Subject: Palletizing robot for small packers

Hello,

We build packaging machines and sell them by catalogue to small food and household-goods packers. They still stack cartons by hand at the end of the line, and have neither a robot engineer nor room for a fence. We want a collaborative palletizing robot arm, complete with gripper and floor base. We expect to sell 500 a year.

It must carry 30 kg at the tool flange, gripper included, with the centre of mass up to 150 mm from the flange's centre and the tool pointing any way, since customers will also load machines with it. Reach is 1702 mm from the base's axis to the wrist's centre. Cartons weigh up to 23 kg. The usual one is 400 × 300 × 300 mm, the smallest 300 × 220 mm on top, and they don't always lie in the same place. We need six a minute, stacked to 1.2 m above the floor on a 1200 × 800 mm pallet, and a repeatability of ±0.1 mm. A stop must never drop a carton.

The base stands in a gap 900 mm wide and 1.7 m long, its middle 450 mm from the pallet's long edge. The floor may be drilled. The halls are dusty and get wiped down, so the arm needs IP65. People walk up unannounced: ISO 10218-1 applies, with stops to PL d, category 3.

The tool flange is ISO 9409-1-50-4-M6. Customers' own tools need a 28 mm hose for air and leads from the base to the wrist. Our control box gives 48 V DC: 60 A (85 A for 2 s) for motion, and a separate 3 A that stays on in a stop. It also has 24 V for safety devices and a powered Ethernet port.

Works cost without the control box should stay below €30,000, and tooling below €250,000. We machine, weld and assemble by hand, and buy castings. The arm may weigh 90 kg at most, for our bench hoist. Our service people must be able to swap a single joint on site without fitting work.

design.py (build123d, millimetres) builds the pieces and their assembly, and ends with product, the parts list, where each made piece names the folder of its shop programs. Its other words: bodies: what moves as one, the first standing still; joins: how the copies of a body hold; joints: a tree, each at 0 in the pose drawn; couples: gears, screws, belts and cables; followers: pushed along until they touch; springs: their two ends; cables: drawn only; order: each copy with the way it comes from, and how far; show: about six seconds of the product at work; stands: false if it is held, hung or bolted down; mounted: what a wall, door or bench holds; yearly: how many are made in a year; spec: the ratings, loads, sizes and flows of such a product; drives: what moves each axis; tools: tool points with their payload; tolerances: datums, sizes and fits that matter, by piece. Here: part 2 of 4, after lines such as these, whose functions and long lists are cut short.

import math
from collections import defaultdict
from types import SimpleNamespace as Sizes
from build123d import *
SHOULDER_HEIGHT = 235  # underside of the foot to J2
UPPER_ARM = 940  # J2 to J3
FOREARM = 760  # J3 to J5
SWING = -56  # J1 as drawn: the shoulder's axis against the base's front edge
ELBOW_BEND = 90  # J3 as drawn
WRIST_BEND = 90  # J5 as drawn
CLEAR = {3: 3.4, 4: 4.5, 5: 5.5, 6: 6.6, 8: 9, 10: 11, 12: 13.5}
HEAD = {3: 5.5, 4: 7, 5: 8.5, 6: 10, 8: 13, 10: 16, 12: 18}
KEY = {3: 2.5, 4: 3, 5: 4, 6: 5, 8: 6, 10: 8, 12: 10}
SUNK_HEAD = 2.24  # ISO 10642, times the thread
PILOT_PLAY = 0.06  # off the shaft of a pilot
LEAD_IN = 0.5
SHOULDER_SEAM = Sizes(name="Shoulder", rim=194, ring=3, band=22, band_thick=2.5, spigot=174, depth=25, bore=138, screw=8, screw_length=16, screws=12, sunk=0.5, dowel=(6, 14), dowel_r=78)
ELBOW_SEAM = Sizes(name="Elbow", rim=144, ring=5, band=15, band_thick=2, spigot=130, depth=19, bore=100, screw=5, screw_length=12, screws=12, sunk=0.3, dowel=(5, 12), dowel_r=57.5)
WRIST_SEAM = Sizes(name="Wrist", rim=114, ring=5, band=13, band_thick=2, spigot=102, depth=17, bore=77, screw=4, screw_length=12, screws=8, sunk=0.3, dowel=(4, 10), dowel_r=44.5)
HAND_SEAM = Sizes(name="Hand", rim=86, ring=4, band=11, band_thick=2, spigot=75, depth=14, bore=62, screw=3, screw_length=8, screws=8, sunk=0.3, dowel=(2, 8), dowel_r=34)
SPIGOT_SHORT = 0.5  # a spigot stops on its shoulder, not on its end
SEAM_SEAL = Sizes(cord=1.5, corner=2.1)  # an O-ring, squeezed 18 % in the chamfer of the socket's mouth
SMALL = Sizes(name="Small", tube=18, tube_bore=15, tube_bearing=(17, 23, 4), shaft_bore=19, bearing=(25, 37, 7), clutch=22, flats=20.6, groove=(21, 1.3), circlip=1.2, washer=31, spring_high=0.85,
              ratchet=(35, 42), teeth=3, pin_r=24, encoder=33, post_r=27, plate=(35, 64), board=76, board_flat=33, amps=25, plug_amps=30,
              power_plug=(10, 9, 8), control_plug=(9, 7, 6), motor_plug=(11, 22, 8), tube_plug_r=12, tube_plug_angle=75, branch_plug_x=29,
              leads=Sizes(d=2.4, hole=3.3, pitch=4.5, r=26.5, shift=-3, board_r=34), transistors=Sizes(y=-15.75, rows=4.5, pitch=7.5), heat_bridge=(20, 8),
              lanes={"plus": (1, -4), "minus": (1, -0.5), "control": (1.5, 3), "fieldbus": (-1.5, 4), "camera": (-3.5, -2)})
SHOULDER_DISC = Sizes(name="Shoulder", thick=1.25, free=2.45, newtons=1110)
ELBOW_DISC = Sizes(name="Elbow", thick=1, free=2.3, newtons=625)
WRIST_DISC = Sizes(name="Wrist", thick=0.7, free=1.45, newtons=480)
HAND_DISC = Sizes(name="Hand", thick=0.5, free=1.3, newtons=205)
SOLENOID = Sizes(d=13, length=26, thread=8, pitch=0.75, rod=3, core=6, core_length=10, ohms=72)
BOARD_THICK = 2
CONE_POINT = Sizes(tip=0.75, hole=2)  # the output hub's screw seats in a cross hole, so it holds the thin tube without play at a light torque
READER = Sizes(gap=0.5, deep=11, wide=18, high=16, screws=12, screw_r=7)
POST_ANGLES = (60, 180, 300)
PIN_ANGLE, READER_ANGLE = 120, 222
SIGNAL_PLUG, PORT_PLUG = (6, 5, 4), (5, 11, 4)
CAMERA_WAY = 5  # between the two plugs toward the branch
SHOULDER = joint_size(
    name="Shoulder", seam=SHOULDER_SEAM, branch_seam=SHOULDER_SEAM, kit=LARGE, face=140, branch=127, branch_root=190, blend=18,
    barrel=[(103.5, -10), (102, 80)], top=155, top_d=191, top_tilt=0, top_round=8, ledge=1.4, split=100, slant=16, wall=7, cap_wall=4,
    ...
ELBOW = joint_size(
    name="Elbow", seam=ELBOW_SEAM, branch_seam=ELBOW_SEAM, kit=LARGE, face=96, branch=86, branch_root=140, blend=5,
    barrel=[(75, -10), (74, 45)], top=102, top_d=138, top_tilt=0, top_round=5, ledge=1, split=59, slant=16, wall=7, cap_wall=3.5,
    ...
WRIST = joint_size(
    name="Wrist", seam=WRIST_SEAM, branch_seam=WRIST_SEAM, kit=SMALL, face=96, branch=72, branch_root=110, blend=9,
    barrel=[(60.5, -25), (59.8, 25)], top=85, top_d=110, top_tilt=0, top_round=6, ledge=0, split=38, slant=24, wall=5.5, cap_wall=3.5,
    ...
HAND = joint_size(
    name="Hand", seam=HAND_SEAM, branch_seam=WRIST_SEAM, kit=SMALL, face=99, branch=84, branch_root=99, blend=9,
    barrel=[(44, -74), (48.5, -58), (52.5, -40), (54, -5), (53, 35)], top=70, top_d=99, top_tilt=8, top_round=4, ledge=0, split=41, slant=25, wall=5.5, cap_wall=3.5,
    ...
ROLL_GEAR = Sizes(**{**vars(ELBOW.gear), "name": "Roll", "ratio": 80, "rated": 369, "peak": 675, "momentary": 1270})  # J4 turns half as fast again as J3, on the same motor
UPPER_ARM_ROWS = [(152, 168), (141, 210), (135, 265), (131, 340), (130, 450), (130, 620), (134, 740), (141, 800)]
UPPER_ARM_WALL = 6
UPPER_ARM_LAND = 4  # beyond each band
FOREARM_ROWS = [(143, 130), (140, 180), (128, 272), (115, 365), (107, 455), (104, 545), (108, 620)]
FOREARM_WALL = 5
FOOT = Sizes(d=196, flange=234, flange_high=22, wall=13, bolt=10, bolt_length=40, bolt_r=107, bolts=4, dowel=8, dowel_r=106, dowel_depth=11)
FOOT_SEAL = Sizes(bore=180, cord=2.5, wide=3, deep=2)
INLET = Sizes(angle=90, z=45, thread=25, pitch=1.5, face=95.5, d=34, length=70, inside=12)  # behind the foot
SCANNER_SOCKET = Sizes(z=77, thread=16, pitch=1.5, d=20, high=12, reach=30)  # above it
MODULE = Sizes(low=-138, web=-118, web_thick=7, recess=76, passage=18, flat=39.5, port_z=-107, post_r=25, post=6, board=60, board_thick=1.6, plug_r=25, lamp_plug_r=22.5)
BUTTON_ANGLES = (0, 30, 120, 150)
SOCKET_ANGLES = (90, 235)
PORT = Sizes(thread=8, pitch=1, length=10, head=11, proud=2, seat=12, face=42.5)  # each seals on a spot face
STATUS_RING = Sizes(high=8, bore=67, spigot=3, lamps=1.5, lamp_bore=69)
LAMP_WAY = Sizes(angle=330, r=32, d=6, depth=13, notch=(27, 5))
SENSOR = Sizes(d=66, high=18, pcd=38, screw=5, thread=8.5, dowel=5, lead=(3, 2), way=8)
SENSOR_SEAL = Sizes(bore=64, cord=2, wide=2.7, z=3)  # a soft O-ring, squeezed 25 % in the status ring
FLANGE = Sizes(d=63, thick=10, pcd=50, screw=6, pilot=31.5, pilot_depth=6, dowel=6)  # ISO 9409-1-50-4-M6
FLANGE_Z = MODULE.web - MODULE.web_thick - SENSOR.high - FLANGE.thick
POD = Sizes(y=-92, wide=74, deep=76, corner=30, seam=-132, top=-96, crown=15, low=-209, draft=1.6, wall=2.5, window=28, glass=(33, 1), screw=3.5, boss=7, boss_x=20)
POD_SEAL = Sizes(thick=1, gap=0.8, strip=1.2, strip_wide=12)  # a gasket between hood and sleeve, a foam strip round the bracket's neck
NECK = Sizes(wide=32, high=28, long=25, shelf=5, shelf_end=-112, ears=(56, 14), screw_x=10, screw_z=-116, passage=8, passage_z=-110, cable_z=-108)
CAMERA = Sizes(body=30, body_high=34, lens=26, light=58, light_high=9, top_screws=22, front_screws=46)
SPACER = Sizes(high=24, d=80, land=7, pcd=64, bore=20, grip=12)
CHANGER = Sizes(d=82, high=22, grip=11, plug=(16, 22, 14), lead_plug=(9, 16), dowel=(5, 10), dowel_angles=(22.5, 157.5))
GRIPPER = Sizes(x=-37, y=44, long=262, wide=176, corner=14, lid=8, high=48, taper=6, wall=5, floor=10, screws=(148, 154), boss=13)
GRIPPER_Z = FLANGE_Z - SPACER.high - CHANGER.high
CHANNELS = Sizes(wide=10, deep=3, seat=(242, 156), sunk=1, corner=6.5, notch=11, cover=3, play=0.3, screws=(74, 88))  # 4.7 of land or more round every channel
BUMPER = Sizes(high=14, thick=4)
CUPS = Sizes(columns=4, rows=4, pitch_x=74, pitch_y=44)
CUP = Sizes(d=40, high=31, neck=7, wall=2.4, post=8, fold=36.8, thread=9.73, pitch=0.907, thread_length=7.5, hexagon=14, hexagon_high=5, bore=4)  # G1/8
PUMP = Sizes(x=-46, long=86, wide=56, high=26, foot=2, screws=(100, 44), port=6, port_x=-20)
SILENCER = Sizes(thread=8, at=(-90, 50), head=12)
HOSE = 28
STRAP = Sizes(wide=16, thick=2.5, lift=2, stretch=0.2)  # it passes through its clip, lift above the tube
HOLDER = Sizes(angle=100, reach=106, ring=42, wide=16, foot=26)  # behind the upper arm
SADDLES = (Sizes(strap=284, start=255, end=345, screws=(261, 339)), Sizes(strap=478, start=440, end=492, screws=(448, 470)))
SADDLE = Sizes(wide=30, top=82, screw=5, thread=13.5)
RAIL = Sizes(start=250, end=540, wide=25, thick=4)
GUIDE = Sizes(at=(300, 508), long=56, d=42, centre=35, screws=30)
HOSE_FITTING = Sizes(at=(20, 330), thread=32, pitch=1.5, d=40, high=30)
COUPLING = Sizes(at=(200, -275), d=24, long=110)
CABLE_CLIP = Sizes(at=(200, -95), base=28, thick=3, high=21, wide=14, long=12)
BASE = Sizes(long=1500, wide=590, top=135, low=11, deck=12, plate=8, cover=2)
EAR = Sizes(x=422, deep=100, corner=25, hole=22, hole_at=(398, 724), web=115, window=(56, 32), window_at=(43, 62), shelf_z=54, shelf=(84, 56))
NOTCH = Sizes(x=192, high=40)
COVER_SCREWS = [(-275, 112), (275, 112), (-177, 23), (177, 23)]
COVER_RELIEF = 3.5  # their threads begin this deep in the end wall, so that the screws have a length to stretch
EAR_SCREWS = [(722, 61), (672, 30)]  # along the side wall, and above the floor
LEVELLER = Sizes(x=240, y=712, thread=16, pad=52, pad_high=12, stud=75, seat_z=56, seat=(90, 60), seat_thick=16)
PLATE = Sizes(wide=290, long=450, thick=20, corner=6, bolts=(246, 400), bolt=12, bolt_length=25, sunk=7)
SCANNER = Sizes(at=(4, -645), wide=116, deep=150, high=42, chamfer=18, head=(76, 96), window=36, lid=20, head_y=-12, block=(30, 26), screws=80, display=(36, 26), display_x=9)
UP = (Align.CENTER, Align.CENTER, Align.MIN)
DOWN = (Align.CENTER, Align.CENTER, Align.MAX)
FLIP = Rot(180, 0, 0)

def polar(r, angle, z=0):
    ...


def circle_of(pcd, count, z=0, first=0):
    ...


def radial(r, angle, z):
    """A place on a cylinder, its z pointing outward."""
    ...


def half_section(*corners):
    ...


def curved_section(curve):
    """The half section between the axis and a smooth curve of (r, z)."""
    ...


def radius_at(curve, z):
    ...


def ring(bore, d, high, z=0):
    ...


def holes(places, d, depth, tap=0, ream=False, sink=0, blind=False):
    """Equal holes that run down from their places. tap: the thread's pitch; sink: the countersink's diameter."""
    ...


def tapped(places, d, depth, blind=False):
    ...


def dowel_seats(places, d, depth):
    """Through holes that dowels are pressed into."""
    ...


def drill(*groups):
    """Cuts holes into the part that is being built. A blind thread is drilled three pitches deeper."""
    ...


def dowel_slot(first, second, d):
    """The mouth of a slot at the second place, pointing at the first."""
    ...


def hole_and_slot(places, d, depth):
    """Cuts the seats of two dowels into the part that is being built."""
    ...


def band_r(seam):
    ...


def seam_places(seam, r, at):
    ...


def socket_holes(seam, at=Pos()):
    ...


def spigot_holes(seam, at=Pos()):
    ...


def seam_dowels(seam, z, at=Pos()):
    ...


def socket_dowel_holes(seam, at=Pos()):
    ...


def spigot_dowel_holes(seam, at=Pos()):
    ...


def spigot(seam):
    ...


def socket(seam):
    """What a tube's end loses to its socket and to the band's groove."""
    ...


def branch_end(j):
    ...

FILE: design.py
def make_drive_board(kit):
    with BuildPart() as board:
        with BuildSketch():
            Circle(kit.board / 2)
            Circle(kit.tube / 2 + 1, mode=Mode.SUBTRACT)
            with Locations(*[polar(kit.post_r, a) for a in POST_ANGLES]):
                Circle(1.6, mode=Mode.SUBTRACT)
            with Locations(polar(kit.pin_r + 10, PIN_ANGLE)):
                SlotCenterToCenter(20, SOLENOID.d + 2, mode=Mode.SUBTRACT)  # way for the solenoid
            with Locations((kit.leads.shift, kit.leads.d / 2 + 0.7 - kit.leads.board_r)):
                RectangleRounded(kit.motor_plug[1] - 2, kit.leads.r, 1.5, align=(Align.CENTER, Align.MAX), mode=Mode.SUBTRACT)  # way for the motor's leads
            with Locations((kit.board_flat, 0)):
                Rectangle(kit.board, kit.board, align=(Align.MIN, Align.CENTER), mode=Mode.SUBTRACT)  # way for the wires to the branch
        extrude(amount=BOARD_THICK)
    return board.part


def make_plug(size):
    """A keyed board socket with its plug latched in; z = 0 on the board, x along the lead."""
    long, wide, high = size
    with BuildPart() as plug:
        Box(long, wide, high, align=UP)
        chamfer(plug.edges().filter_by(Axis.X).group_by(Axis.Z)[-1].sort_by(Axis.Y)[0], wide / 5)  # the key
    return plug.part


def board_plugs(kit):
    """Name, size and place of each plug, from the board's underside. All but the encoder's, which meets the reader as the board goes on, stand on top."""
    power, control, motor, top = kit.power_plug, kit.control_plug, kit.motor_plug, Pos(0, 0, BOARD_THICK)
    tube = top * polar(kit.tube_plug_r, kit.tube_plug_angle)
    return {"tube power": ("power plug", power, tube * Pos(power[0] / 2, -(control[1] + 1) / 2)),
            "tube control": ("control plug", control, tube * Pos(control[0] / 2, (power[1] + 1) / 2)),
            "branch power": ("power plug", power, top * Pos(kit.branch_plug_x - power[0] / 2, -(power[1] + CAMERA_WAY) / 2)),
            "branch control": ("control plug", control, top * Pos(kit.branch_plug_x - control[0] / 2, (control[1] + CAMERA_WAY) / 2)),
            "motor": ("motor plug", motor, top * Pos(kit.leads.shift, motor[0] / 2 - kit.leads.board_r - 3) * Rot(0, 0, 90)),
            "encoder": ("signal plug", SIGNAL_PLUG, polar(kit.encoder / 2 + READER.screw_r, READER_ANGLE) * FLIP),
            "brake": ("signal plug", SIGNAL_PLUG, polar(kit.pin_r, PIN_ANGLE + math.degrees(14 / kit.pin_r), BOARD_THICK))}


# ================================================================ foot and arm tubes
FOOT_HEIGHT = SHOULDER_HEIGHT - SHOULDER.face


def foot_bolts(z):
    return circle_of(2 * FOOT.bolt_r, FOOT.bolts, z, 45)


def foot_dowels(z):
    return circle_of(2 * FOOT.dowel_r, 2, z)


def foot_slot():
    return dowel_slot(*[place * FLIP for place in foot_dowels(0)], FOOT.dowel)


def inlet_place():
    return radial(INLET.face, INLET.angle, INLET.z)


def scanner_socket_place():
    return radial(INLET.face, INLET.angle, SCANNER_SOCKET.z)


def foot_holes():
    return [holes(foot_bolts(FOOT.flange_high), CLEAR[FOOT.bolt], FOOT.flange_high), holes([foot_dowels(0)[0] * FLIP], FOOT.dowel, FOOT.dowel_depth, ream=True, blind=True),
            spigot_holes(SHOULDER_SEAM, Pos(0, 0, FOOT_HEIGHT)), spigot_dowel_holes(SHOULDER_SEAM, Pos(0, 0, FOOT_HEIGHT)),
            holes([inlet_place()], INLET.thread, 16, tap=INLET.pitch), holes([scanner_socket_place()], SCANNER_SOCKET.thread, 19, tap=SCANNER_SOCKET.pitch)]


def foot_section():
    s, top = SHOULDER_SEAM, FOOT_HEIGHT + SHOULDER_SEAM.depth - SPIGOT_SHORT
    inner, spigot_r = FOOT.d / 2 - FOOT.wall, (s.spigot - PILOT_PLAY) / 2
    return [(inner, 0, 1), (FOOT.flange / 2, 0, 1), (FOOT.flange / 2, FOOT.flange_high, 1), (FOOT.d / 2, FOOT.flange_high, 0.8), (s.rim / 2, FOOT_HEIGHT),
            (spigot_r, FOOT_HEIGHT), (spigot_r, top, 1), (s.bore / 2, top, 1), (s.bore / 2, FOOT_HEIGHT + 8), (inner, FOOT_HEIGHT - 20)]


def make_foot():
    with BuildPart() as foot:
        revolve(half_section(*foot_section()), Axis.Z)
        add(ring(FOOT_SEAL.bore + FOOT_SEAL.cord - FOOT_SEAL.wide, FOOT_SEAL.bore + FOOT_SEAL.cord + FOOT_SEAL.wide, FOOT_SEAL.deep), mode=Mode.SUBTRACT)
        for place, d in ((inlet_place(), INLET.d), (scanner_socket_place(), SCANNER_SOCKET.d)):
            with Locations(place):
                Cylinder(d / 2 + 1, 10, align=UP, mode=Mode.SUBTRACT)
        drill(*foot_holes())
        extrude(foot_slot(), -FOOT.dowel_depth, mode=Mode.SUBTRACT)
    return foot.part


UPPER_ARM_ENDS = (SHOULDER.branch, UPPER_ARM - ELBOW.branch)
FOREARM_ENDS = (ELBOW.face, FOREARM - WRIST.branch)


def band_end(seam):
    return seam.ring + seam.band + UPPER_ARM_LAND


def upper_arm_curve(inset=0):
    points = [(d / 2, z) for d, z in UPPER_ARM_ROWS] + [(ELBOW_SEAM.rim / 2, UPPER_ARM_ENDS[1] - band_end(ELBOW_SEAM))]
    return [(r - inset, z) for r, z in points]


def forearm_curve(inset=0):
    points = [(ELBOW_SEAM.rim / 2, FOREARM_ENDS[0])] + [(d / 2, z) for d, z in FOREARM_ROWS] + [(WRIST_SEAM.rim / 2, FOREARM_ENDS[1] - band_end(WRIST_SEAM))]
    return [(r - inset, z) for r, z in points]


def upper_arm_skin():
    """z = 0 on J2."""
    (low, high), curve, rim = UPPER_ARM_ENDS, upper_arm_curve(), SHOULDER_SEAM.rim / 2
    with BuildPart() as skin:
        revolve(curved_section(curve), Axis.Z)
        flange = low + band_end(SHOULDER_SEAM)
        revolve(half_section((0, low), (rim, low), (rim, flange, 1.5), (curve[0][0] + 5, flange + 7), curve[0], (0, curve[0][1])), Axis.Z)
        with Locations((0, 0, high)):
            Cylinder(ELBOW_SEAM.rim / 2, band_end(ELBOW_SEAM), align=DOWN)
    return skin.part


def upper_arm_room():
    (low, high), curve, end = UPPER_ARM_ENDS, upper_arm_curve(UPPER_ARM_WALL)[:-1], ELBOW_SEAM.bore / 2
    mouth = SHOULDER_SEAM.bore / 2
    with BuildPart() as room:
        revolve(half_section((0, low), (mouth, low), (mouth, low + SHOULDER_SEAM.depth + 3), *curve, (end, high - 28), (end, high), (0, high)), Axis.Z)
    return room.part


def upper_arm_seams():
    return [(SHOULDER_SEAM, polar(0, 180, UPPER_ARM_ENDS[0])), (ELBOW_SEAM, polar(0, 180, UPPER_ARM_ENDS[1]) * FLIP)]


def upper_arm_holes():
    return [kind(seam, at) for seam, at in upper_arm_seams() for kind in (socket_holes, socket_dowel_holes)]


def make_upper_arm():
    with BuildPart() as arm:
        add(upper_arm_skin())
        add(upper_arm_room(), mode=Mode.SUBTRACT)
        for seam, at in upper_arm_seams():
            add(socket(seam).moved(at), mode=Mode.SUBTRACT)
        drill(*upper_arm_holes())
    return arm.part


def forearm_skin():
    """z = 0 on J3."""
    with BuildPart() as skin:
        revolve(curved_section(forearm_curve()), Axis.Z)
        with Locations((0, 0, FOREARM_ENDS[1])):
            Cylinder(WRIST_SEAM.rim / 2, band_end(WRIST_SEAM), align=DOWN)
    return skin.part


def forearm_room():
    (low, high), curve, end = FOREARM_ENDS, forearm_curve(FOREARM_WALL)[1:-1], WRIST_SEAM.bore / 2
    mouth, root = ELBOW_SEAM.bore / 2, low - ELBOW_SEAM.depth + SPIGOT_SHORT
    with BuildPart() as room:
        revolve(half_section((0, root), (mouth, root), (mouth, low + 3), *curve, (end, high - 24), (end, high), (0, high)), Axis.Z)
    return room.part


def forearm_seams():
    return [(ELBOW_SEAM, Pos(0, 0, FOREARM_ENDS[0]) * FLIP), (WRIST_SEAM, polar(0, -90, FOREARM_ENDS[1]) * FLIP)]


def forearm_holes():
    root, tip = forearm_seams()
    return [spigot_holes(*root), spigot_dowel_holes(*root), socket_holes(*tip), socket_dowel_holes(*tip)]


def make_forearm():
    (root, root_at), (tip, tip_at) = forearm_seams()
    with BuildPart() as arm:
        add(forearm_skin())
        add(spigot(root).moved(root_at))
        add(forearm_room(), mode=Mode.SUBTRACT)
        add(socket(tip).moved(tip_at), mode=Mode.SUBTRACT)
        drill(*forearm_holes())
    return arm.part


# ================================================================ end module and camera; z = 0 where J5 and J6 cross
def facing_camera(x, y, z):
    """A place whose z points along -y."""
    return Pos(x, y, z) * Rot(90, 0, 0)


def port_places(angles):
    return [radial(PORT.face, a, MODULE.port_z) for a in angles]


def neck_screws(y):
    return [facing_camera(side * NECK.screw_x, y, NECK.screw_z) for side in (-1, 1)]


def sensor_screws(z):
    return circle_of(SENSOR.pcd, 4, z, 15)


def sensor_dowels(z):
    return circle_of(SENSOR.pcd, 2, z, 150)


def flange_dowels(z):
    return circle_of(FLANGE.pcd, 2, z, 90)


def module_posts(z):
    return [polar(MODULE.post_r, a, z) for a in POST_ANGLES]


def end_module_holes():
    return [spigot_holes(HAND_SEAM, Pos(0, 0, -HAND.face)), spigot_dowel_holes(HAND_SEAM, Pos(0, 0, -HAND.face)),
            holes(port_places(BUTTON_ANGLES + SOCKET_ANGLES), PORT.thread, 13, tap=PORT.pitch),
            tapped(neck_screws(-MODULE.flat), 4, 12), holes([facing_camera(0, -MODULE.flat, NECK.passage_z)], NECK.passage, 10),
            holes(sensor_screws(MODULE.web), CLEAR[SENSOR.screw], MODULE.web_thick), dowel_seats(sensor_dowels(MODULE.web), SENSOR.dowel, MODULE.web_thick),
            tapped(module_posts(MODULE.web), 3, MODULE.web_thick),
            holes([polar(LAMP_WAY.r, LAMP_WAY.angle, MODULE.web - MODULE.web_thick) * FLIP], LAMP_WAY.d, LAMP_WAY.depth, blind=True)]


def make_end_module():
    """The way of the camera's cable is filled with silicone, which is not drawn"""
    s, m, face = HAND_SEAM, MODULE, -HAND.face
    top, under, r = face + s.depth - SPIGOT_SHORT, m.web - m.web_thick, (s.spigot - PILOT_PLAY) / 2
    with BuildPart() as module:
        revolve(half_section((m.recess / 2, m.low, LEAD_IN), (s.rim / 2, m.low, 0.3), (s.rim / 2, face, 0.3), (r, face), (r, top, 1), (s.bore / 2, top, LEAD_IN), (s.bore / 2, m.web),
                             (m.passage / 2, m.web, LEAD_IN), (m.passage / 2, under, LEAD_IN), (m.recess / 2, under)), Axis.Z)
        with Locations((0, -m.flat - 5, POD.seam - 0.1)):
            Box(s.rim, 10, NECK.high + 0.2, align=UP, mode=Mode.SUBTRACT)  # seat of the camera bracket
        with Locations(*port_places(BUTTON_ANGLES + SOCKET_ANGLES)):
            Cylinder(PORT.seat / 2, 2, align=UP, mode=Mode.SUBTRACT)
        drill(*end_module_holes())
    return module.part


def make_status_ring():
    r, low, inner = HAND_SEAM.rim / 2, MODULE.low - STATUS_RING.high, (MODULE.recess - 0.1) / 2
    top = MODULE.low + STATUS_RING.spigot
    with BuildPart() as light:
        revolve(half_section((STATUS_RING.bore / 2, low, LEAD_IN), (r, low, 2), (r, MODULE.low), (inner, MODULE.low), (inner, top, LEAD_IN), (STATUS_RING.bore / 2, top, 0.8)), Axis.Z)
    return light.part


def make_status_lamps():
    return ring(STATUS_RING.lamp_bore, MODULE.recess - 1, STATUS_RING.lamps, MODULE.low + STATUS_RING.spigot)


def flange_screws(z):
    return [place * FLIP for place in circle_of(FLANGE.pcd, 4, z, 22.5)]


def tool_screws(z):
    return [place * FLIP for place in circle_of(FLANGE.pcd, 4, z, 45)]


def force_sensor_holes():
    low = FLANGE_Z + FLANGE.thick
    return [holes(sensor_screws(low + SENSOR.high), SENSOR.screw, SENSOR.thread), holes(flange_screws(low), SENSOR.screw, SENSOR.thread)]


def make_force_sensor():
    low, r = FLANGE_Z + FLANGE.thick, SENSOR.d / 2
    with BuildPart() as sensor:
        revolve(half_section((0, low), (r, low, LEAD_IN), (r, low + 8), (r - 2, low + 8), (r - 2, low + 9), (r, low + 9), (r, low + SENSOR.high, LEAD_IN), (0, low + SENSOR.high)), Axis.Z)
        add(ring(SENSOR_SEAL.bore, SENSOR.d + 2, SENSOR_SEAL.wide, low + SENSOR_SEAL.z - SENSOR_SEAL.wide / 2), mode=Mode.SUBTRACT)
        drill(*force_sensor_holes())
        for places in (sensor_dowels(low + SENSOR.high), [place * FLIP for place in flange_dowels(low)]):
            hole_and_slot(places, SENSOR.dowel, SENSOR.dowel + 1)
    return sensor.part


def tool_flange_holes():
    return [holes(flange_screws(FLANGE_Z), CLEAR[SENSOR.screw], FLANGE.thick), tapped(tool_screws(FLANGE_Z), FLANGE.screw, FLANGE.thick),
            holes([polar(FLANGE.pcd / 2, 0, FLANGE_Z) * FLIP], FLANGE.dowel, FLANGE.thick, ream=True),
            dowel_seats([place * FLIP for place in flange_dowels(FLANGE_Z)], SENSOR.dowel, FLANGE.thick)]


def make_tool_flange():
    low, top, r, pilot = FLANGE_Z, FLANGE_Z + FLANGE.thick, FLANGE.d / 2, FLANGE.pilot / 2
    with BuildPart() as flange:
        revolve(half_section((0, low + FLANGE.pilot_depth), (pilot, low + FLANGE.pilot_depth), (pilot, low, LEAD_IN), (r, low, LEAD_IN), (r, top, LEAD_IN), (0, top)), Axis.Z)
        drill(*tool_flange_holes())
        with Locations(*flange_screws(low)):
            Hole(HEAD[SENSOR.screw] / 2 + 0.5, SENSOR.screw + 0.5)
    return flange.part


def make_tool_board():
    with BuildPart() as board:
        with BuildSketch():
            Circle(MODULE.board / 2)
            with Locations(*module_posts(0)):
                Circle(1.6, mode=Mode.SUBTRACT)
            with Locations(SENSOR.lead):
                Circle(SENSOR.way / 2, mode=Mode.SUBTRACT)  # the sensor's plug passes here
            with Locations(polar(LAMP_WAY.notch[0], LAMP_WAY.angle)):
                SlotOverall(10, LAMP_WAY.notch[1], align=(Align.MIN, Align.CENTER), mode=Mode.SUBTRACT)
        extrude(amount=MODULE.board_thick)
    return board.part


def tool_board_plugs():
    """Name, size and place of each plug, from the board's underside. All stand on top, and take their leads from above."""
    def at(r, angle):
        return polar(r, angle, MODULE.board_thick)

    return {"control": ("control plug", SMALL.control_plug, at(11, 90)), "sensor": ("signal plug", SIGNAL_PLUG, at(MODULE.plug_r, 15)),
            "lamps": ("signal plug", SIGNAL_PLUG, at(MODULE.lamp_plug_r, LAMP_WAY.angle)),
            **{f"port {angle}": ("signal plug", SIGNAL_PLUG, at(MODULE.plug_r, angle)) for angle in BUTTON_ANGLES},
            **{f"port {angle}": ("port plug", PORT_PLUG, at(MODULE.plug_r, angle)) for angle in SOCKET_ANGLES}}


def make_port(socket):
    """A sealed push button or an M8 socket; z = 0 on the module's wall."""
    p = PORT
    with BuildPart() as port:
        revolve(half_section((0, -p.length), (p.thread / 2, -p.length), (p.thread / 2, 0), (p.head / 2, 0), (p.head / 2, p.proud, 0.6), (3, p.proud),
                             (3, -4 if socket else p.proud + 0.6), (0, -4 if socket else p.proud + 0.6)), Axis.Z)
    return port.part


def hood_screws(z):
    return [Pos(side * POD.boss_x, POD.y, z) * FLIP for side in (-1, 1)]


def camera_screws(apart, z):
    return [Pos(0, POD.y + side * apart / 2, z) for side in (-1, 1)]


def camera_bracket_holes():
    top, front = POD.seam + NECK.shelf, -MODULE.flat - NECK.long
    return [holes(camera_screws(CAMERA.top_screws, top), CLEAR[3], NECK.shelf), holes([place * FLIP for place in hood_screws(top)], POD.screw + 0.4, NECK.shelf),
            holes([Pos(0, POD.y, top)], NECK.passage, NECK.shelf),
            holes(neck_screws(front), CLEAR[4], NECK.long), holes([facing_camera(0, front, NECK.passage_z)], NECK.passage, NECK.long)]


def make_camera_bracket():
    with BuildPart() as bracket:
        with BuildSketch(Plane.XY.offset(POD.seam)):
            with Locations((0, -MODULE.flat)):
                Rectangle(NECK.wide, -NECK.shelf_end - MODULE.flat, align=(Align.CENTER, Align.MAX))
            with Locations((0, POD.y)):
                SlotOverall(*NECK.ears)
        extrude(amount=NECK.shelf)
        fillet([e for e in bracket.edges().filter_by(Axis.Z) if abs(e.center().X) < NECK.wide / 2 + 1 and e.center().Y < -MODULE.flat - 1], 4.5)
        with Locations((0, -MODULE.flat - NECK.long / 2, POD.seam)):
            Box(NECK.wide, NECK.long, NECK.high, align=UP)
        drill(*camera_bracket_holes())
    return bracket.part


def pod_outline(inset=0):
    with BuildSketch() as outline:
        with Locations((0, POD.y)):
            RectangleRounded(POD.wide - 2 * inset, POD.deep - 2 * inset, POD.corner - inset)
    return outline.sketch


def pod_rim(end):
    """The hood's rim lies on the seam, the sleeve's one gasket lower."""
    return POD.seam - POD_SEAL.gap * (end < POD.seam)


def pod_body(end, edge, inset=0):
    """One half of the pod, from its rim to a closed end with an edge radius."""
    way, rim = 1 if end > POD.seam else -1, pod_rim(end)
    with BuildPart() as body:
        with BuildSketch(Plane((0, POD.y, rim), x_dir=(1, 0, 0), z_dir=(0, 0, way))):
            RectangleRounded(POD.wide - 2 * inset, POD.deep - 2 * inset, POD.corner - inset)
        extrude(amount=abs(end - rim) - inset, taper=POD.draft)
        fillet(body.faces().filter_by(GeomType.PLANE).sort_by(Axis.Z)[-1 if way > 0 else 0].edges(), edge - inset)
    return body.part


def make_camera_gasket():
    with BuildPart() as gasket:
        with BuildSketch():
            add(pod_outline())
            add(pod_outline(POD.wall + 0.5), mode=Mode.SUBTRACT)
        extrude(amount=POD_SEAL.thick)
    return gasket.part


def make_neck_seal():
    s = POD_SEAL
    with BuildPart() as strip:
        with Locations((0, -MODULE.flat - NECK.long, POD.seam)):
            Box(NECK.wide + 2 * s.strip, s.strip_wide, NECK.high + s.strip, align=(Align.CENTER, Align.MIN, Align.MIN))
            Box(NECK.wide, s.strip_wide, NECK.high, align=(Align.CENTER, Align.MIN, Align.MIN), mode=Mode.SUBTRACT)
    return strip.part


def hood_skin():
    return pod_body(POD.top, POD.crown)


def sleeve_skin():
    return pod_body(POD.low, POD.wall + 1)


def make_camera_hood():
    with BuildPart() as hood:
        add(hood_skin())
        add(pod_body(POD.top, POD.crown, POD.wall), mode=Mode.SUBTRACT)
        with Locations(*[place * FLIP for place in hood_screws(POD.seam + NECK.shelf)]):
            Cone(POD.boss / 2, POD.boss / 2 + 0.3, POD.top - POD.seam - NECK.shelf - 1.6, align=UP)
            Cone(0.42 * POD.screw, 0.42 * POD.screw - 0.26, POD.top - POD.seam - NECK.shelf - POD.wall, align=UP, mode=Mode.SUBTRACT)
        with BuildSketch(Plane.XY.offset(POD.seam)):
            with Locations((0, -MODULE.flat - NECK.long / 2)):
                Rectangle(NECK.wide + 2 * POD_SEAL.gap + 0.3, NECK.long + 2 * POD_SEAL.gap)
        extrude(amount=NECK.high + POD_SEAL.gap, taper=0.6, mode=Mode.SUBTRACT)  # notch for the bracket
    return hood.part


def make_camera_sleeve():
    floor = POD.low + POD.wall
    with BuildPart() as sleeve:
        add(sleeve_skin())
        add(pod_body(POD.low, POD.wall + 1, POD.wall), mode=Mode.SUBTRACT)
        drill(holes([Pos(0, POD.y, floor)], POD.window, POD.wall), holes([Pos(0, POD.y, floor)], POD.glass[0] + 0.2, POD.glass[1]), holes(camera_screws(CAMERA.front_screws, floor), CLEAR[3], POD.wall))
    return sleeve.part


def make_camera_glass():
    with BuildPart() as glass:
        Cylinder(POD.glass[0] / 2, POD.glass[1], align=DOWN)
    return glass.part


def camera_holes():
    return [holes(camera_screws(CAMERA.top_screws, POD.seam), 3, 7), holes([place * FLIP for place in camera_screws(CAMERA.front_screws, POD.low + POD.wall)], 3, 7)]


def make_camera():
    c, floor = CAMERA, POD.low + POD.wall
    with BuildPart() as camera:
        with Locations((0, POD.y, POD.seam)):
            Box(c.body, c.body, c.body_high, align=DOWN)
            Cylinder(c.lens / 2, POD.seam - floor - 1, align=DOWN)
        with BuildSketch(Plane.XY.offset(floor)):
            with Locations((0, POD.y)):
                SlotOverall(c.light, c.body + 2, rotation=90)
                Circle(c.lens / 2 - 3, mode=Mode.SUBTRACT)
        extrude(amount=c.light_high)  # the light round the lens
        drill(*camera_holes())
    return camera.part


# ================================================================ gripper
def changer_screws(z, first):
    return [place * FLIP for place in circle_of(SPACER.pcd, 4, z, first)]


def changer_dowels(z):
    return [polar(SPACER.pcd / 2, angle, z) for angle in CHANGER.dowel_angles]


def tool_spacer_holes():
    low = FLANGE_Z - SPACER.high
    return [holes(tool_screws(low), CLEAR[FLANGE.screw], SPACER.high), tapped(changer_screws(low, 0), 6, 11, blind=True),
            holes([place * FLIP for place in changer_dowels(low)], CHANGER.dowel[0], CHANGER.dowel[1] / 2, ream=True, blind=True), holes([polar(FLANGE.pcd / 2, 0, FLANGE_Z)], FLANGE.dowel, 7, ream=True, blind=True)]


def make_tool_spacer():
    top, low, pilot = FLANGE_Z, FLANGE_Z - SPACER.high, (FLANGE.pilot - PILOT_PLAY) / 2
    with BuildPart() as spacer:
        revolve(half_section((SPACER.bore / 2, low, LEAD_IN), (SPACER.d / 2, low, LEAD_IN), (SPACER.d / 2, low + SPACER.land), (FLANGE.d / 2, top), (pilot, top),
                             (pilot, top + FLANGE.pilot_depth - 1, LEAD_IN), (SPACER.bore / 2, top + FLANGE.pilot_depth - 1, LEAD_IN)), Axis.Z)
        drill(*tool_spacer_holes())
        with Locations(*tool_screws(low)):
            Hole(HEAD[FLANGE.screw] / 2 + 0.5, SPACER.high - SPACER.grip)
    return spacer.part


def tool_changer_holes():
    return [holes(changer_screws(GRIPPER_Z, 45), 6, 11)]


def make_tool_changer():
    c, low = CHANGER, GRIPPER_Z
    with BuildPart() as changer:
        revolve(half_section((0, low), (c.d / 2, low, 1), (c.d / 2, low + c.high / 2 - 0.5), (c.d / 2 - 1, low + c.high / 2), (c.d / 2, low + c.high / 2 + 0.5), (c.d / 2, low + c.high, 1), (0, low + c.high)), Axis.Z)
        with Locations((-c.d / 2 - c.plug[0] / 2 + 3, 0, low + c.high - 2)):
            Box(c.plug[0] + 6, c.plug[1], c.plug[2], align=DOWN)  # housing of its socket
        with Locations(radial(c.d / 2 + c.plug[0], 180, low + c.high - 2 - c.plug[2] / 2)):
            Cylinder(c.lead_plug[0] / 2, c.lead_plug[1], align=UP)  # the lead's plug
        drill(*tool_changer_holes(), holes(changer_screws(low, 0), CLEAR[6], c.high), holes(changer_screws(low, 0), HEAD[6] + 1, c.high - c.grip))
        for places in (changer_dowels(low + c.high), [place * FLIP for place in changer_dowels(low)]):
            hole_and_slot(places, c.dowel[0], c.dowel[1] / 2 + 1)
    return changer.part


def grid(x, y, z=0):
    return [Pos(i * x / 2, k * y / 2, z) for i in (-1, 1) for k in (-1, 1)]


def cup_places(z):
    return [Pos(place.position.X, place.position.Y, z) for place in GridLocations(CUPS.pitch_x, CUPS.pitch_y, CUPS.columns, CUPS.rows).local_locations]


def pump_screws(z):
    return [Pos(PUMP.x, 0) * place for place in grid(*PUMP.screws, z)]


def gripper_lid_holes():
    """z = 0 on top of the lid, in its middle."""
    axis = Pos(-GRIPPER.x, -GRIPPER.y)
    return [holes([axis * place for place in circle_of(SPACER.pcd, 4, 0, 45)], CLEAR[6], GRIPPER.lid), holes([axis], 10, GRIPPER.lid),
            dowel_seats([axis * place for place in changer_dowels(0)], CHANGER.dowel[0], GRIPPER.lid),
            holes(grid(*GRIPPER.screws), CLEAR[5], GRIPPER.lid, sink=SUNK_HEAD * 5), tapped([Pos(*SILENCER.at)], SILENCER.thread, GRIPPER.lid)]


def make_gripper_lid():
    with BuildPart() as lid:
        with BuildSketch():
            RectangleRounded(GRIPPER.long, GRIPPER.wide, GRIPPER.corner)
        extrude(amount=-GRIPPER.lid)
        drill(*gripper_lid_holes())
    return lid.part


GRIPPER_FLOOR = GRIPPER.floor - GRIPPER.high
GRIPPER_DRAFT = math.degrees(math.atan2(GRIPPER.taper, GRIPPER.high))


def gripper_tub(inset, top, low):
    """z = 0 on the rim."""
    side = inset - top * GRIPPER.taper / GRIPPER.high
    with BuildPart() as tub:
        with BuildSketch(Plane((0, 0, top), x_dir=(1, 0, 0), z_dir=(0, 0, -1))):
            RectangleRounded(GRIPPER.long - 2 * side, GRIPPER.wide - 2 * side, GRIPPER.corner - side)
        extrude(amount=top - low, taper=GRIPPER_DRAFT)
    return tub.part


def gripper_bosses(z):
    return grid(GRIPPER.screws[0], GRIPPER.screws[1] + 4, z)


def gripper_room(top=0):
    """As cast: the floor stands higher than the seat that is milled into it."""
    floor = GRIPPER_FLOOR + CHANNELS.sunk
    with BuildPart() as room:
        add(gripper_tub(GRIPPER.wall, top, floor))
        with Locations(*gripper_bosses(floor)):
            Cone(GRIPPER.boss / 2 + 3.5, GRIPPER.boss / 2 + 2, 44, align=UP, mode=Mode.SUBTRACT)
    return room.part


def cover_outline(play=0):
    """The channel cover's seat, or the cover itself, notched for the lid's bosses."""
    with BuildSketch() as outline:
        Rectangle(*[side - 2 * play for side in CHANNELS.seat])
        with Locations(*gripper_bosses(0)):
            Circle(CHANNELS.notch + play, mode=Mode.SUBTRACT)
        fillet(outline.vertices(), CHANNELS.corner - play)
    return outline.sketch


def channel_cover_screws(z):
    return pump_screws(z) + [Pos(CHANNELS.screws[0], side * CHANNELS.screws[1] / 2, z) for side in (-1, 1)]


def channel_lines():
    reach_x, reach_y = (CUPS.columns - 1) * CUPS.pitch_x / 2, (CUPS.rows - 1) * CUPS.pitch_y / 2
    return [((-reach_x, 0), (reach_x, 0))] + [((k * CUPS.pitch_x - reach_x, -reach_y), (k * CUPS.pitch_x - reach_x, reach_y)) for k in range(CUPS.columns)]


def gripper_body_holes():
    return [holes([place * FLIP for place in cup_places(-GRIPPER.high)], CUP.thread, GRIPPER.floor - CHANNELS.deep + 0.5, tap=CUP.pitch),
            tapped(grid(*GRIPPER.screws), 5, 14, blind=True), tapped(channel_cover_screws(GRIPPER_FLOOR), 4, 6.2, blind=True)]


def make_gripper_body():
    with BuildPart() as body:
        add(gripper_tub(0, 0, -GRIPPER.high))
        add(gripper_room(), mode=Mode.SUBTRACT)
        extrude(Pos(0, 0, GRIPPER_FLOOR) * cover_outline(), CHANNELS.sunk, dir=(0, 0, 1), mode=Mode.SUBTRACT)
        with BuildSketch(Plane.XY.offset(GRIPPER_FLOOR)):
            for a, b in channel_lines():
                SlotCenterPoint((Vector(*a) + Vector(*b)) / 2, b, CHANNELS.wide)
        extrude(amount=-CHANNELS.deep, mode=Mode.SUBTRACT)  # vacuum channels from the pump to every cup
        drill(*gripper_body_holes())
    return body.part


def make_channel_cover():
    with BuildPart() as cover:
        with BuildSketch():
            add(cover_outline(CHANNELS.play))
            with Locations(*channel_cover_screws(0)):
                Circle(CLEAR[4] / 2, mode=Mode.SUBTRACT)
            with Locations((PUMP.port_x, 0)):
                Circle(PUMP.port / 2, mode=Mode.SUBTRACT)
        extrude(amount=CHANNELS.cover)
    return cover.part


def make_vacuum_pump():
    p = PUMP
    with BuildPart() as pump:
        with Locations((p.x, 0, 0)):
            Box(p.long, p.wide, p.high, align=UP)
            fillet(pump.edges().filter_by(Axis.Y).group_by(Axis.Z)[-1], 6)
            Box(p.screws[0] + 10, p.wide, p.foot, align=UP)
        drill(holes(pump_screws(p.foot), CLEAR[4], p.foot), holes([Pos(p.port_x, 0) * FLIP], p.port, 10))
    return pump.part


def make_silencer():
    with BuildPart() as silencer:
        revolve(half_section((0, -7), (SILENCER.thread / 2, -7), (SILENCER.thread / 2, 0), (SILENCER.head / 2, 0), (SILENCER.head / 2, 2, 0.8), (0, 2)), Axis.Z)
    return silencer.part


def make_bumper():
    with BuildPart() as bumper:
        Box(GRIPPER.long - 2 * GRIPPER.corner + 12, BUMPER.thick, BUMPER.high, align=(Align.CENTER, Align.MIN, Align.MAX))
        fillet(bumper.edges().filter_by(Axis.X).group_by(Axis.Y)[-1], 2.5)
    return bumper.part


def make_cup_fitting():
    with BuildPart() as fitting:
        with BuildSketch():
            RegularPolygon(CUP.hexagon / 2, 6, major_radius=False)
        extrude(amount=-CUP.hexagon_high)
        Cylinder(CUP.thread / 2, CUP.thread_length, align=UP)
        chamfer(fitting.faces().sort_by(Axis.Z)[-1].edges(), CUP.pitch * 0.6)
        Cylinder(CUP.post / 2, CUP.hexagon_high + CUP.neck, align=DOWN)
        Cylinder(CUP.bore / 2, 100, mode=Mode.SUBTRACT)
    return fitting.part


def make_cup():
    top, r, pitch = -CUP.hexagon_high, CUP.post / 2 + CUP.wall, (CUP.high - CUP.neck) / 1.6
    z = top - CUP.neck
    outside = [(r, top), (r, z), (CUP.fold / 2, z - 0.45 * pitch), (CUP.fold / 2, z - 0.55 * pitch), (r + 0.12 * CUP.d, z - pitch), (CUP.d / 2, top - CUP.high)]
    with BuildPart() as cup:
        revolve(half_section(*outside, *[(x - CUP.wall, z) for x, z in reversed(outside)]), Axis.Z)
    return cup.part

# ================================================================ hose holders; z along the tube as for the tube itself, x toward the hose
def make_strap(curve, z):
    low, high = z - STRAP.wide / 2, z + STRAP.wide / 2
    a, b = (radius_at(curve, edge) + (STRAP.lift - STRAP.stretch) / 2 for edge in (low, high))
    middle = (STRAP.lift + STRAP.stretch) / 2
    with BuildPart() as strap:
        revolve(half_section((middle + a, low), (middle + a + STRAP.thick, low), (middle + b + STRAP.thick, high), (middle + b, high)), Axis((middle, 0, 0), (0, 0, 1)))
    return strap.part


def holder_eye(z, tilt):
    return Pos(HOLDER.reach, 0, z) * Rot(tilt, 0, 0)


def make_hose_holder(z, tilt):
    r = radius_at(upper_arm_curve(), z)
    with BuildPart() as holder:
        with Locations((r + 2, 0, z)):
            Box(14, HOLDER.foot, HOLDER.foot)
        with Locations((r, 0, z)):
            Box(HOLDER.reach - HOSE / 2 - 3 - r, 12, 10, align=(Align.MIN, Align.CENTER, Align.CENTER))
        with Locations(holder_eye(z, tilt)):
            Cylinder(HOLDER.ring / 2, HOLDER.wide)
            Cylinder(HOSE / 2 + 1.5, 2 * HOLDER.wide, mode=Mode.SUBTRACT)
        revolve(curved_section(upper_arm_curve()), Axis.Z, mode=Mode.SUBTRACT)
        add(make_strap(upper_arm_curve(), z), mode=Mode.SUBTRACT)
    return holder.part


def saddle_screws(saddle, x):
    return [radial(x, 0, z) for z in saddle.screws]


def make_saddle(saddle):
    with BuildPart() as part:
        with Locations((SADDLE.top, 0, saddle.start)):
            Box(SADDLE.top / 2, SADDLE.wide, saddle.end - saddle.start, align=(Align.MAX, Align.CENTER, Align.MIN))
        revolve(curved_section(forearm_curve()), Axis.Z, mode=Mode.SUBTRACT)
        add(make_strap(forearm_curve(), saddle.strap), mode=Mode.SUBTRACT)
        drill(holes(saddle_screws(saddle, SADDLE.top), SADDLE.screw, SADDLE.thread))
    return part.part


def guide_screws(at):
    return [Pos(at + side * GUIDE.screws / 2, 0) * FLIP for side in (-1, 1)]


def hose_rail_holes():
    return [holes([place for at in GUIDE.at for place in guide_screws(at)], CLEAR[4], RAIL.thick, sink=SUNK_HEAD * 4)]


def make_hose_rail():
    """x along the forearm."""
    with BuildPart() as rail:
        with BuildSketch():
            with Locations(((RAIL.start + RAIL.end) / 2, 0)):
                RectangleRounded(RAIL.end - RAIL.start, RAIL.wide, 4)
            with Locations(*[(x, 0) for saddle in SADDLES for x in saddle.screws]):
                Circle(CLEAR[SADDLE.screw] / 2, mode=Mode.SUBTRACT)
        extrude(amount=RAIL.thick)
        drill(*hose_rail_holes())
    return rail.part


def make_hose_guide():
    with BuildPart() as guide:
        Box(GUIDE.long, SADDLE.wide, GUIDE.centre, align=UP)
        with Locations(Pos(0, 0, GUIDE.centre) * Rot(0, 90, 0)):
            Cylinder(GUIDE.d / 2, GUIDE.long)
            Cylinder(HOSE / 2 + 1.5, GUIDE.long, mode=Mode.SUBTRACT)
        drill(holes(guide_screws(0), 4, 10))
    return guide.part


# ================================================================ floor base; each plate lies flat, as it is cut
WALL_HIGH = BASE.top - BASE.deck - BASE.low
INSIDE = BASE.wide - 2 * BASE.plate


def scanner_screws(z):
    """Of both scanners; the rear one stands turned half round."""
    return [Pos(end * (SCANNER.at[0] + side * SCANNER.screws / 2), end * SCANNER.at[1], z) for end in (1, -1) for side in (-1, 1)]


def deck_holes():
    return [tapped(grid(*PLATE.bolts, BASE.deck), PLATE.bolt, BASE.deck), holes(scanner_screws(BASE.deck), CLEAR[5], BASE.deck),
            holes([Pos(*HOSE_FITTING.at, BASE.deck)], HOSE_FITTING.thread, BASE.deck, tap=HOSE_FITTING.pitch)]


def make_deck():
    with BuildPart() as deck:
        with BuildSketch():
            Rectangle(BASE.wide, BASE.long)
            with GridLocations(0, BASE.long - EAR.deep, 1, 2):
                RectangleRounded(2 * EAR.x, EAR.deep, EAR.corner)
            with GridLocations(2 * EAR.x - EAR.corner, BASE.long - 2 * EAR.deep + EAR.corner, 2, 2):
                Rectangle(EAR.corner, EAR.corner)
            with GridLocations(2 * EAR.hole_at[0], 2 * EAR.hole_at[1], 2, 2):
                Circle(EAR.hole / 2, mode=Mode.SUBTRACT)
        extrude(amount=BASE.deck)
        drill(*deck_holes())
    return deck.part


def ear_screws():
    return [Pos(side * along, high - BASE.low, BASE.plate) for along, high in EAR_SCREWS for side in (-1, 1)]


def side_wall_holes():
    return [tapped(ear_screws(), 5, BASE.plate)]


def make_side_wall():
    with BuildPart() as wall:
        Box(BASE.long, WALL_HIGH, BASE.plate, align=(Align.CENTER, Align.MIN, Align.MIN))
        drill(*side_wall_holes())
    return wall.part


def end_outline(play=0):
    """Notched at both lower corners, for a spanner on the levelling feet."""
    with BuildSketch() as outline:
        Rectangle(2 * NOTCH.x, WALL_HIGH - play, align=(Align.CENTER, Align.MIN))
        with Locations((0, NOTCH.high)):
            Rectangle(INSIDE - 2 * play, WALL_HIGH - NOTCH.high - play, align=(Align.CENTER, Align.MIN))
    return outline.sketch


def cover_screws(z):
    return [Pos(x, high - BASE.low, z) for x, high in COVER_SCREWS]


def end_wall_holes():
    return [tapped(cover_screws(BASE.plate), 5, BASE.plate), holes(cover_screws(BASE.plate), CLEAR[5], COVER_RELIEF, blind=True)]


def make_end_wall():
    with BuildPart() as wall:
        extrude(end_outline(), BASE.plate)
        drill(*end_wall_holes())
    return wall.part


def make_end_cover():
    with BuildPart() as cover:
        extrude(end_outline(0.5), BASE.cover)
        drill(holes(cover_screws(BASE.cover), CLEAR[5], BASE.cover))
    return cover.part


def make_rib():
    with BuildPart() as rib:
        Box(INSIDE, WALL_HIGH - 12, BASE.plate, align=(Align.CENTER, Align.MAX, Align.MIN))
    return rib.part


def make_ear_plate():
    """Its hole takes a floor anchor."""
    with BuildPart() as plate:
        with BuildSketch() as outline:
            Rectangle(EAR.x - BASE.wide / 2, EAR.deep, align=(Align.MIN, Align.MIN))
            fillet(outline.vertices().group_by(Axis.X)[-1].sort_by(Axis.Y)[-1], EAR.corner)
            with Locations((EAR.hole_at[0] - BASE.wide / 2, EAR.hole_at[1] - BASE.long / 2 + EAR.deep)):
                Circle(EAR.hole / 2, mode=Mode.SUBTRACT)
        extrude(amount=BASE.plate)
    return plate.part


def make_ear_web():
    with BuildPart() as web:
        with BuildSketch():
            Rectangle(EAR.web, WALL_HIGH - BASE.plate, align=(Align.MIN, Align.MIN))
            with Locations(EAR.window_at):
                RectangleRounded(*EAR.window, 4, mode=Mode.SUBTRACT)  # for the pallet's sensor
        extrude(amount=BASE.plate)
    return web.part


def make_ear_shelf():
    with BuildPart() as shelf:
        with BuildSketch() as outline:
            Rectangle(*EAR.shelf, align=(Align.MIN, Align.MIN))
            fillet(outline.vertices().group_by(Axis.X)[-1].sort_by(Axis.Y)[-1], EAR.shelf[1] - 10)
        extrude(amount=BASE.plate)
    return shelf.part


LEVELLER_CORNER = (INSIDE / 2 - LEVELLER.x, BASE.long / 2 - BASE.cover - BASE.plate - LEVELLER.y)


def foot_seat_holes():
    return [tapped([Pos(0, 0, LEVELLER.seat_thick)], LEVELLER.thread, LEVELLER.seat_thick)]


def make_foot_seat():
    with BuildPart() as seat:
        with Locations(LEVELLER_CORNER):
            Box(*LEVELLER.seat, LEVELLER.seat_thick, align=(Align.MAX, Align.MAX, Align.MIN))
        drill(*foot_seat_holes())
    return seat.part


def hexagon(flats, z, high):
    with BuildPart() as part:
        with BuildSketch(Plane.XY.offset(z)):
            RegularPolygon(flats / 2, 6, major_radius=False, rotation=30)
        extrude(amount=high)
    return part.part


def make_levelling_foot():
    f = LEVELLER
    with BuildPart() as foot:
        revolve(half_section((0, 0), (f.pad / 2, 0), (f.pad / 2, f.pad_high / 2), (f.thread, f.pad_high), (f.thread / 2, f.pad_high + 4), (f.thread / 2, f.pad_high + f.stud, 1), (0, f.pad_high + f.stud)), Axis.Z)
        add(hexagon(24, f.pad_high + 6, 10))
    return foot.part


def make_lock_nut():
    with BuildPart() as nut:
        add(hexagon(24, 0, 8))
        Hole(LEVELLER.thread / 2)
    return nut.part


def adapter_plate_holes():
    top = PLATE.thick
    return [holes(grid(*PLATE.bolts, top), CLEAR[PLATE.bolt], top), tapped(foot_bolts(top), FOOT.bolt, top), holes(foot_dowels(top), FOOT.dowel, 10, ream=True, blind=True)]


def make_adapter_plate():
    with BuildPart() as plate:
        with BuildSketch():
            RectangleRounded(PLATE.wide, PLATE.long, PLATE.corner)
        extrude(amount=PLATE.thick)
        drill(*adapter_plate_holes())
        with Locations(*grid(*PLATE.bolts, PLATE.thick)):
            Hole(HEAD[PLATE.bolt] / 2 + 1, PLATE.sunk)
    return plate.part


def make_inlet():
    """The controller's plug in its socket; z = 0 on the foot."""
    i = INLET
    with BuildPart() as inlet:
        revolve(half_section((0, -i.inside), (i.thread / 2, -i.inside), (i.thread / 2, 0), (i.d / 2, 0), (i.d / 2, i.length - 20), (i.d / 2 - 5, i.length), (0, i.length)), Axis.Z)
    return inlet.part


def make_hose_fitting():
    f = HOSE_FITTING
    with BuildPart() as fitting:
        revolve(half_section((0, -BASE.deck), (f.thread / 2, -BASE.deck), (f.thread / 2, 0), (f.d / 2, 0), (f.d / 2, f.high, 3), (0, f.high)), Axis.Z)
    return fitting.part


def make_scanner_socket():
    """With its angled plug; z = 0 on the foot."""
    s = SCANNER_SOCKET
    with BuildPart() as socket_and_plug:
        revolve(half_section((0, -INLET.inside), (s.thread / 2, -INLET.inside), (s.thread / 2, 0), (s.d / 2, 0), (s.d / 2, 2 * s.high, 3), (0, 2 * s.high)), Axis.Z)
        with Locations(radial(0, 270, s.high)):
            Cylinder(s.d / 2 - 3, s.reach, align=UP)
    return socket_and_plug.part


def make_cable_coupling():
    r, end = COUPLING.d / 2, COUPLING.long / 2
    half = [(0, end), (r / 2, end), (r - 2, end - 22), (r - 2, 9)]
    with BuildPart() as coupling:
        revolve(half_section(*half, *[(x, -z) for x, z in reversed(half)]), Axis.Z)
        add(hexagon(COUPLING.d, -9, 18).rotate(Axis.Z, 30))
    return coupling.part


def make_cable_clip():
    c = CABLE_CLIP
    with BuildPart() as clip:
        Box(c.base, c.base, c.thick, align=UP)
        Box(c.wide, c.long, c.high, align=UP)
        fillet(clip.edges().filter_by(Axis.Y).group_by(Axis.Z)[-1], 5)
        with Locations(Pos(0, 0, COUPLING.d / 2) * Rot(90, 0, 0)):
            Cylinder(4, c.base, mode=Mode.SUBTRACT)
    return clip.part


def make_scanner_display():
    s = SCANNER
    with BuildPart() as display:
        with Locations((s.display_x, 0.5 - s.deep / 2, s.high / 2)):
            Box(s.display[0], 1, s.display[1])
    return display.part


def make_scanner_body():
    s = SCANNER
    with BuildPart() as body:
        Box(s.wide, s.deep, s.high, align=UP)
        chamfer(body.edges().filter_by(Axis.Z).group_by(Axis.Y)[0], s.chamfer)
        fillet(body.edges().filter_by(Axis.Z), 5)
        with Locations((0, s.deep / 2, s.high - 14)):
            Box(s.wide, s.block[0], 14, align=(Align.CENTER, Align.MAX, Align.MIN), mode=Mode.SUBTRACT)
        add(make_scanner_display(), mode=Mode.SUBTRACT)
        with Locations(*[(side * s.wide / 2, -12, 16) for side in (-1, 1)]):
            Box(8, 34, s.high, align=UP, mode=Mode.SUBTRACT)
        drill(holes([Pos(side * s.screws / 2, 0) * FLIP for side in (-1, 1)], 5, 10))
    return body.part


def make_scanner_head():
    s, (low, high) = SCANNER, SCANNER.head
    with BuildPart() as head:
        revolve(half_section((0, 0), (low / 2 + 8, 0), (low / 2 + 8, 4), (low / 2, 6), (high / 2 - 3, s.window), (high / 2, s.window), (high / 2, s.window + s.lid, 7), (0, s.window + s.lid)), Axis.Z)
    return head.part


def make_scanner_block():
    with BuildPart() as block:
        Box(SCANNER.wide, *SCANNER.block, align=(Align.CENTER, Align.MAX, Align.MIN))
        fillet(block.edges().filter_by(Axis.Z), 5)
    return block.part


# ================================================================ standard parts; a screw's shank points down from z = 0
def key_socket(size, z, depth):
    with BuildSketch(Plane.XY.offset(z)) as sketch:
        RegularPolygon(size / 2, 6, major_radius=False)
    extrude(sketch.sketch, -depth, mode=Mode.SUBTRACT)


def make_cap_screw(d, length):
    with BuildPart() as screw:
        revolve(half_section((0, -length), (d / 2, -length, min(0.12 * d, 0.6)), (d / 2, 0), (HEAD[d] / 2, 0), (HEAD[d] / 2, d, d / 10), (0, d)), Axis.Z)
        key_socket(KEY[d], d, 0.55 * d)
    return screw.part


def make_sunk_screw(d, length):
    r = SUNK_HEAD * d / 2
    with BuildPart() as screw:
        revolve(half_section((0, -length), (d / 2, -length, d / 10), (d / 2, d / 2 - r), (r, 0), (0, 0)), Axis.Z)
        key_socket(0.62 * d, 0, 0.44 * d)
    return screw.part


def make_button_screw(d, length):
    with BuildPart() as screw:
        revolve(half_section((0, -length), (d / 2, -length, 0.12 * d), (d / 2, 0), (0.95 * d, 0), (0.95 * d, 0.08 * d), (0.86 * d, 0.22 * d), (0.38 * d, 0.55 * d), (0, 0.55 * d)), Axis.Z)
        key_socket(0.6 * d, 0.55 * d, 0.33 * d)
    return screw.part


def make_set_screw(d, length):
    with BuildPart() as screw:
        revolve(half_section((0, -length), (d / 2, -length, 0.12 * d), (d / 2, 0), (0, 0)), Axis.Z)
        key_socket(d / 2, 0, d / 2)
    return screw.part


def make_cone_point_screw(d, length):
    with BuildPart() as screw:
        revolve(half_section((0, -length), (d / 2, -length, (d - CONE_POINT.tip) / 2), (d / 2, 0), (0, 0)), Axis.Z)
        key_socket(d / 2, 0, d / 2)
    return screw.part


def make_tapping_screw(d, length):
    with BuildPart() as screw:
        revolve(half_section((0, -length), (0.3, -length), (d / 2, 2.3 - length), (d / 2, 0), (0.95 * d, 0), (0.95 * d, 0.48 * d), (0.62 * d, 0.83 * d), (0, 0.83 * d)), Axis.Z)
    return screw.part


def make_dowel(d, length):
    with BuildPart() as dowel:
        revolve(half_section((0, 0), (d / 2, 0, d / 10), (d / 2, length, d / 10), (0, length)), Axis.Z)
    return dowel.part


def make_standoff(length):
    with BuildPart() as standoff:
        add(hexagon(5.5, 0, length))
        Cylinder(1.5, 6, align=DOWN)
        with Locations((0, 0, length)):
            Hole(1.5, min(6, length - 1))
    return standoff.part


# ================================================================ where everything stands
# In ARM, x runs along the shoulder's axis and the forearm points to -y.
ARM = Rot(0, 0, SWING)
FOOT_Z = BASE.top + PLATE.thick
SHOULDER_Z = FOOT_Z + SHOULDER_HEIGHT
ELBOW_Z = SHOULDER_Z + UPPER_ARM
UPPER_ARM_X = SHOULDER.branch + SHOULDER.face
FOREARM_X = UPPER_ARM_X - ELBOW.face - ELBOW.branch
HAND_X = FOREARM_X + WRIST.face + HAND.branch


def frame(origin, x, z):
    return ARM * Plane(origin, x_dir=x, z_dir=z).location


J1 = frame((0, 0, SHOULDER_Z), (1, 0, 0), (0, 0, 1))
J2 = frame((UPPER_ARM_X, 0, SHOULDER_Z), (0, 0, 1), (1, 0, 0))
J3 = frame((UPPER_ARM_X, 0, ELBOW_Z), (0, 0, -1), (1, 0, 0))
J4 = frame((FOREARM_X, 0, ELBOW_Z), (1, 0, 0), (0, 1, 0))
J5 = frame((FOREARM_X, -FOREARM, ELBOW_Z), (0, 1, 0), (-1, 0, 0))
J6 = frame((HAND_X, -FOREARM, ELBOW_Z), (-1, 0, 0), (0, 0, 1))
UPPER_ARM_AT = frame((UPPER_ARM_X, 0, SHOULDER_Z), (1, 0, 0), (0, 0, 1))
FOREARM_AT = frame((FOREARM_X, 0, ELBOW_Z), (0, 0, 1), (0, -1, 0))
FOOT_AT = Pos(0, 0, FOOT_Z)
TOOL = Pos(J6.position)
HOSE_FITTING_AT, SCANNER_SOCKET_AT = Pos(*HOSE_FITTING.at, BASE.top), FOOT_AT * scanner_socket_place()

# holds: the link that the housing belongs to; turns: the link on the output; flange_at: the spigot that its output flange stands on; drawn: the joint's angle as drawn
# travel is the arm's own. On this base and with the hose on, the controller keeps it clear of the deck and from winding the hose up.
AXES = [
    Sizes(name="J1 base", size=SHOULDER, gear=SHOULDER.gear, disc=ELBOW_DISC, board="Large", at=J1, flange_at=FOOT_AT * Pos(0, 0, FOOT_HEIGHT),
          holds="shoulder", turns="base", housing_moves=True, travel=360, drawn=SWING, speed=100),
    Sizes(name="J2 shoulder", size=SHOULDER, gear=SHOULDER.gear, disc=SHOULDER_DISC, board="Large", at=J2, flange_at=J1 * branch_end(SHOULDER),
          holds="upper arm", turns="shoulder", housing_moves=True, travel=360, drawn=0, speed=100),
    Sizes(name="J3 elbow", size=ELBOW, gear=ELBOW.gear, disc=ELBOW_DISC, board="Large", at=J3, flange_at=J4 * branch_end(ELBOW),
          holds="upper arm", turns="elbow", housing_moves=False, travel=170, drawn=ELBOW_BEND, speed=130),
    Sizes(name="J4 forearm roll", size=ELBOW, gear=ROLL_GEAR, disc=ELBOW_DISC, board="Roll", at=J4, flange_at=FOREARM_AT * forearm_seams()[0][1],
          holds="elbow", turns="forearm", housing_moves=False, travel=360, drawn=0, speed=195),
    Sizes(name="J5 wrist pitch", size=WRIST, gear=WRIST.gear, disc=WRIST_DISC, board="Small", at=J5, flange_at=J6 * branch_end(HAND),
          holds="forearm", turns="wrist", housing_moves=False, travel=360, drawn=-WRIST_BEND, speed=210),
    Sizes(name="J6 tool", size=HAND, gear=HAND.gear, disc=HAND_DISC, board="Small", at=J6, flange_at=TOOL * Pos(0, 0, -HAND.face),
          holds="wrist", turns="tool", housing_moves=False, travel=360, drawn=0, speed=225),
]

PLACES, BODIES, PIECES = defaultdict(list), defaultdict(list, base=[]), {}
JOINS, JOINTS, COUPLES, FOLLOWERS, DRIVES, SPRINGS, CABLES, ORDER = [], [], [], [], [], [], [], []


def point(place, *at):
    return [round(v, 3) for v in (place * Pos(*at) if at else place).position]


def way(place, *direction):
    return [round(v, 6) for v in (place * Pos(*direction)).position - place.position]


def put(name, body, *places):
    """Places copies of a piece on a body and gives their names."""
    names = [f"{name}-{len(PLACES[name]) + k + 1}" for k in range(len(places))]
    PLACES[name] += places
    BODIES[body] += names
    return names


def copies(name, piece):
    return [place * piece for place in PLACES[name]]


def join(how, first, *others):
    JOINS.extend([a, b, how] for a in first for group in others for b in group)


def step(names, place=None, direction=(0, 0, 1), travel=60, **more):
    return {"put": names, **({"from": way(place, *direction), "travel": travel} if place is not None else {}), **more}


def group(name, *steps):
    """Builds something aside, and gives its name for a later step."""
    ORDER.append({"group": name, "steps": list(steps)})
    return ["@" + name]


def screws(standard, d, length, body, places, sunk=0):
    """Places screws and gives the steps that drive them, those that point one way together."""
    name = f"{ {'ISO4762': 'Cap screw M', 'ISO10642': 'Countersunk screw M', 'ISO7380': 'Button screw M', 'ISO4026': 'Set screw M', 'TAPPING': 'Tapping screw '}[standard]}{d}x{length}"
    PIECES[name] = {"bought": f"{standard} {'' if standard == 'TAPPING' else 'M'}{d}x{length}", "finish": "steel"}
    alike = defaultdict(list)
    for copy, place in zip(put(name, body, *places), places):
        alike[tuple(way(place, 0, 0, 1))].append(copy)
    return [{"put": names, "from": list(direction), "travel": length + sunk + 2} for direction, names in alike.items()]


def dowels(d, length, body, *places):
    PIECES[f"Dowel {d}x{length}"] = {"bought": f"ISO2338 {d}x{length}"}
    return put(f"Dowel {d}x{length}", body, *places)


def o_ring(bore, cord, body, place):
    PIECES[f"O-ring {bore}x{cord}"] = {"bought": f"ORING {bore}x{cord}", "material": "rubber NBR", "finish": "black rubber"}
    return put(f"O-ring {bore}x{cord}", body, place)


def dowel_seam(seam, at, body, socket_piece):
    """Presses the dowels into a socket's floor."""
    pins = dowels(*seam.dowel, body, *seam_dowels(seam, seam.depth - seam.dowel[1] / 2, at))
    join("press", pins, socket_piece)
    return step(pins, at, (0, 0, -1), seam.depth + 10)


def seal_seam(seam, at, body, side):
    """The O-ring goes over the spigot (side 1) or into the socket's mouth (side -1), whichever is there first."""
    return step(o_ring(seam.spigot, SEAM_SEAL.cord, body, at * Pos(0, 0, SEAM_SEAL.cord / 2)), at, (0, 0, side), seam.depth + 5)


def close_seam(seam, at, body, socket_piece, band_name="band"):
    """The radial screws of a seam, and the band that is stretched over them."""
    steps = screws("ISO10642", seam.screw, seam.screw_length, body, seam_places(seam, band_r(seam) - seam.sunk, at))
    band = put(f"{seam.name} {band_name}", body, at * Pos(0, 0, seam.ring))
    join("press", band, socket_piece)  # stretched over the rim into its groove
    return steps + [step(band, in_place="opened")]


def fit_plugs(name, board, body, at, kit, plugs):
    """A board with its sockets soldered on."""
    fitted = [(put("Signal plug" if kind == "signal plug" else f"{kit.name} {kind}", body, at * place), at * place) for kind, _, place in plugs.values()]
    join("solder", board, *[names for names, _ in fitted])
    return group(name, step(board), *[step(names, place, travel=10) for names, place in fitted])
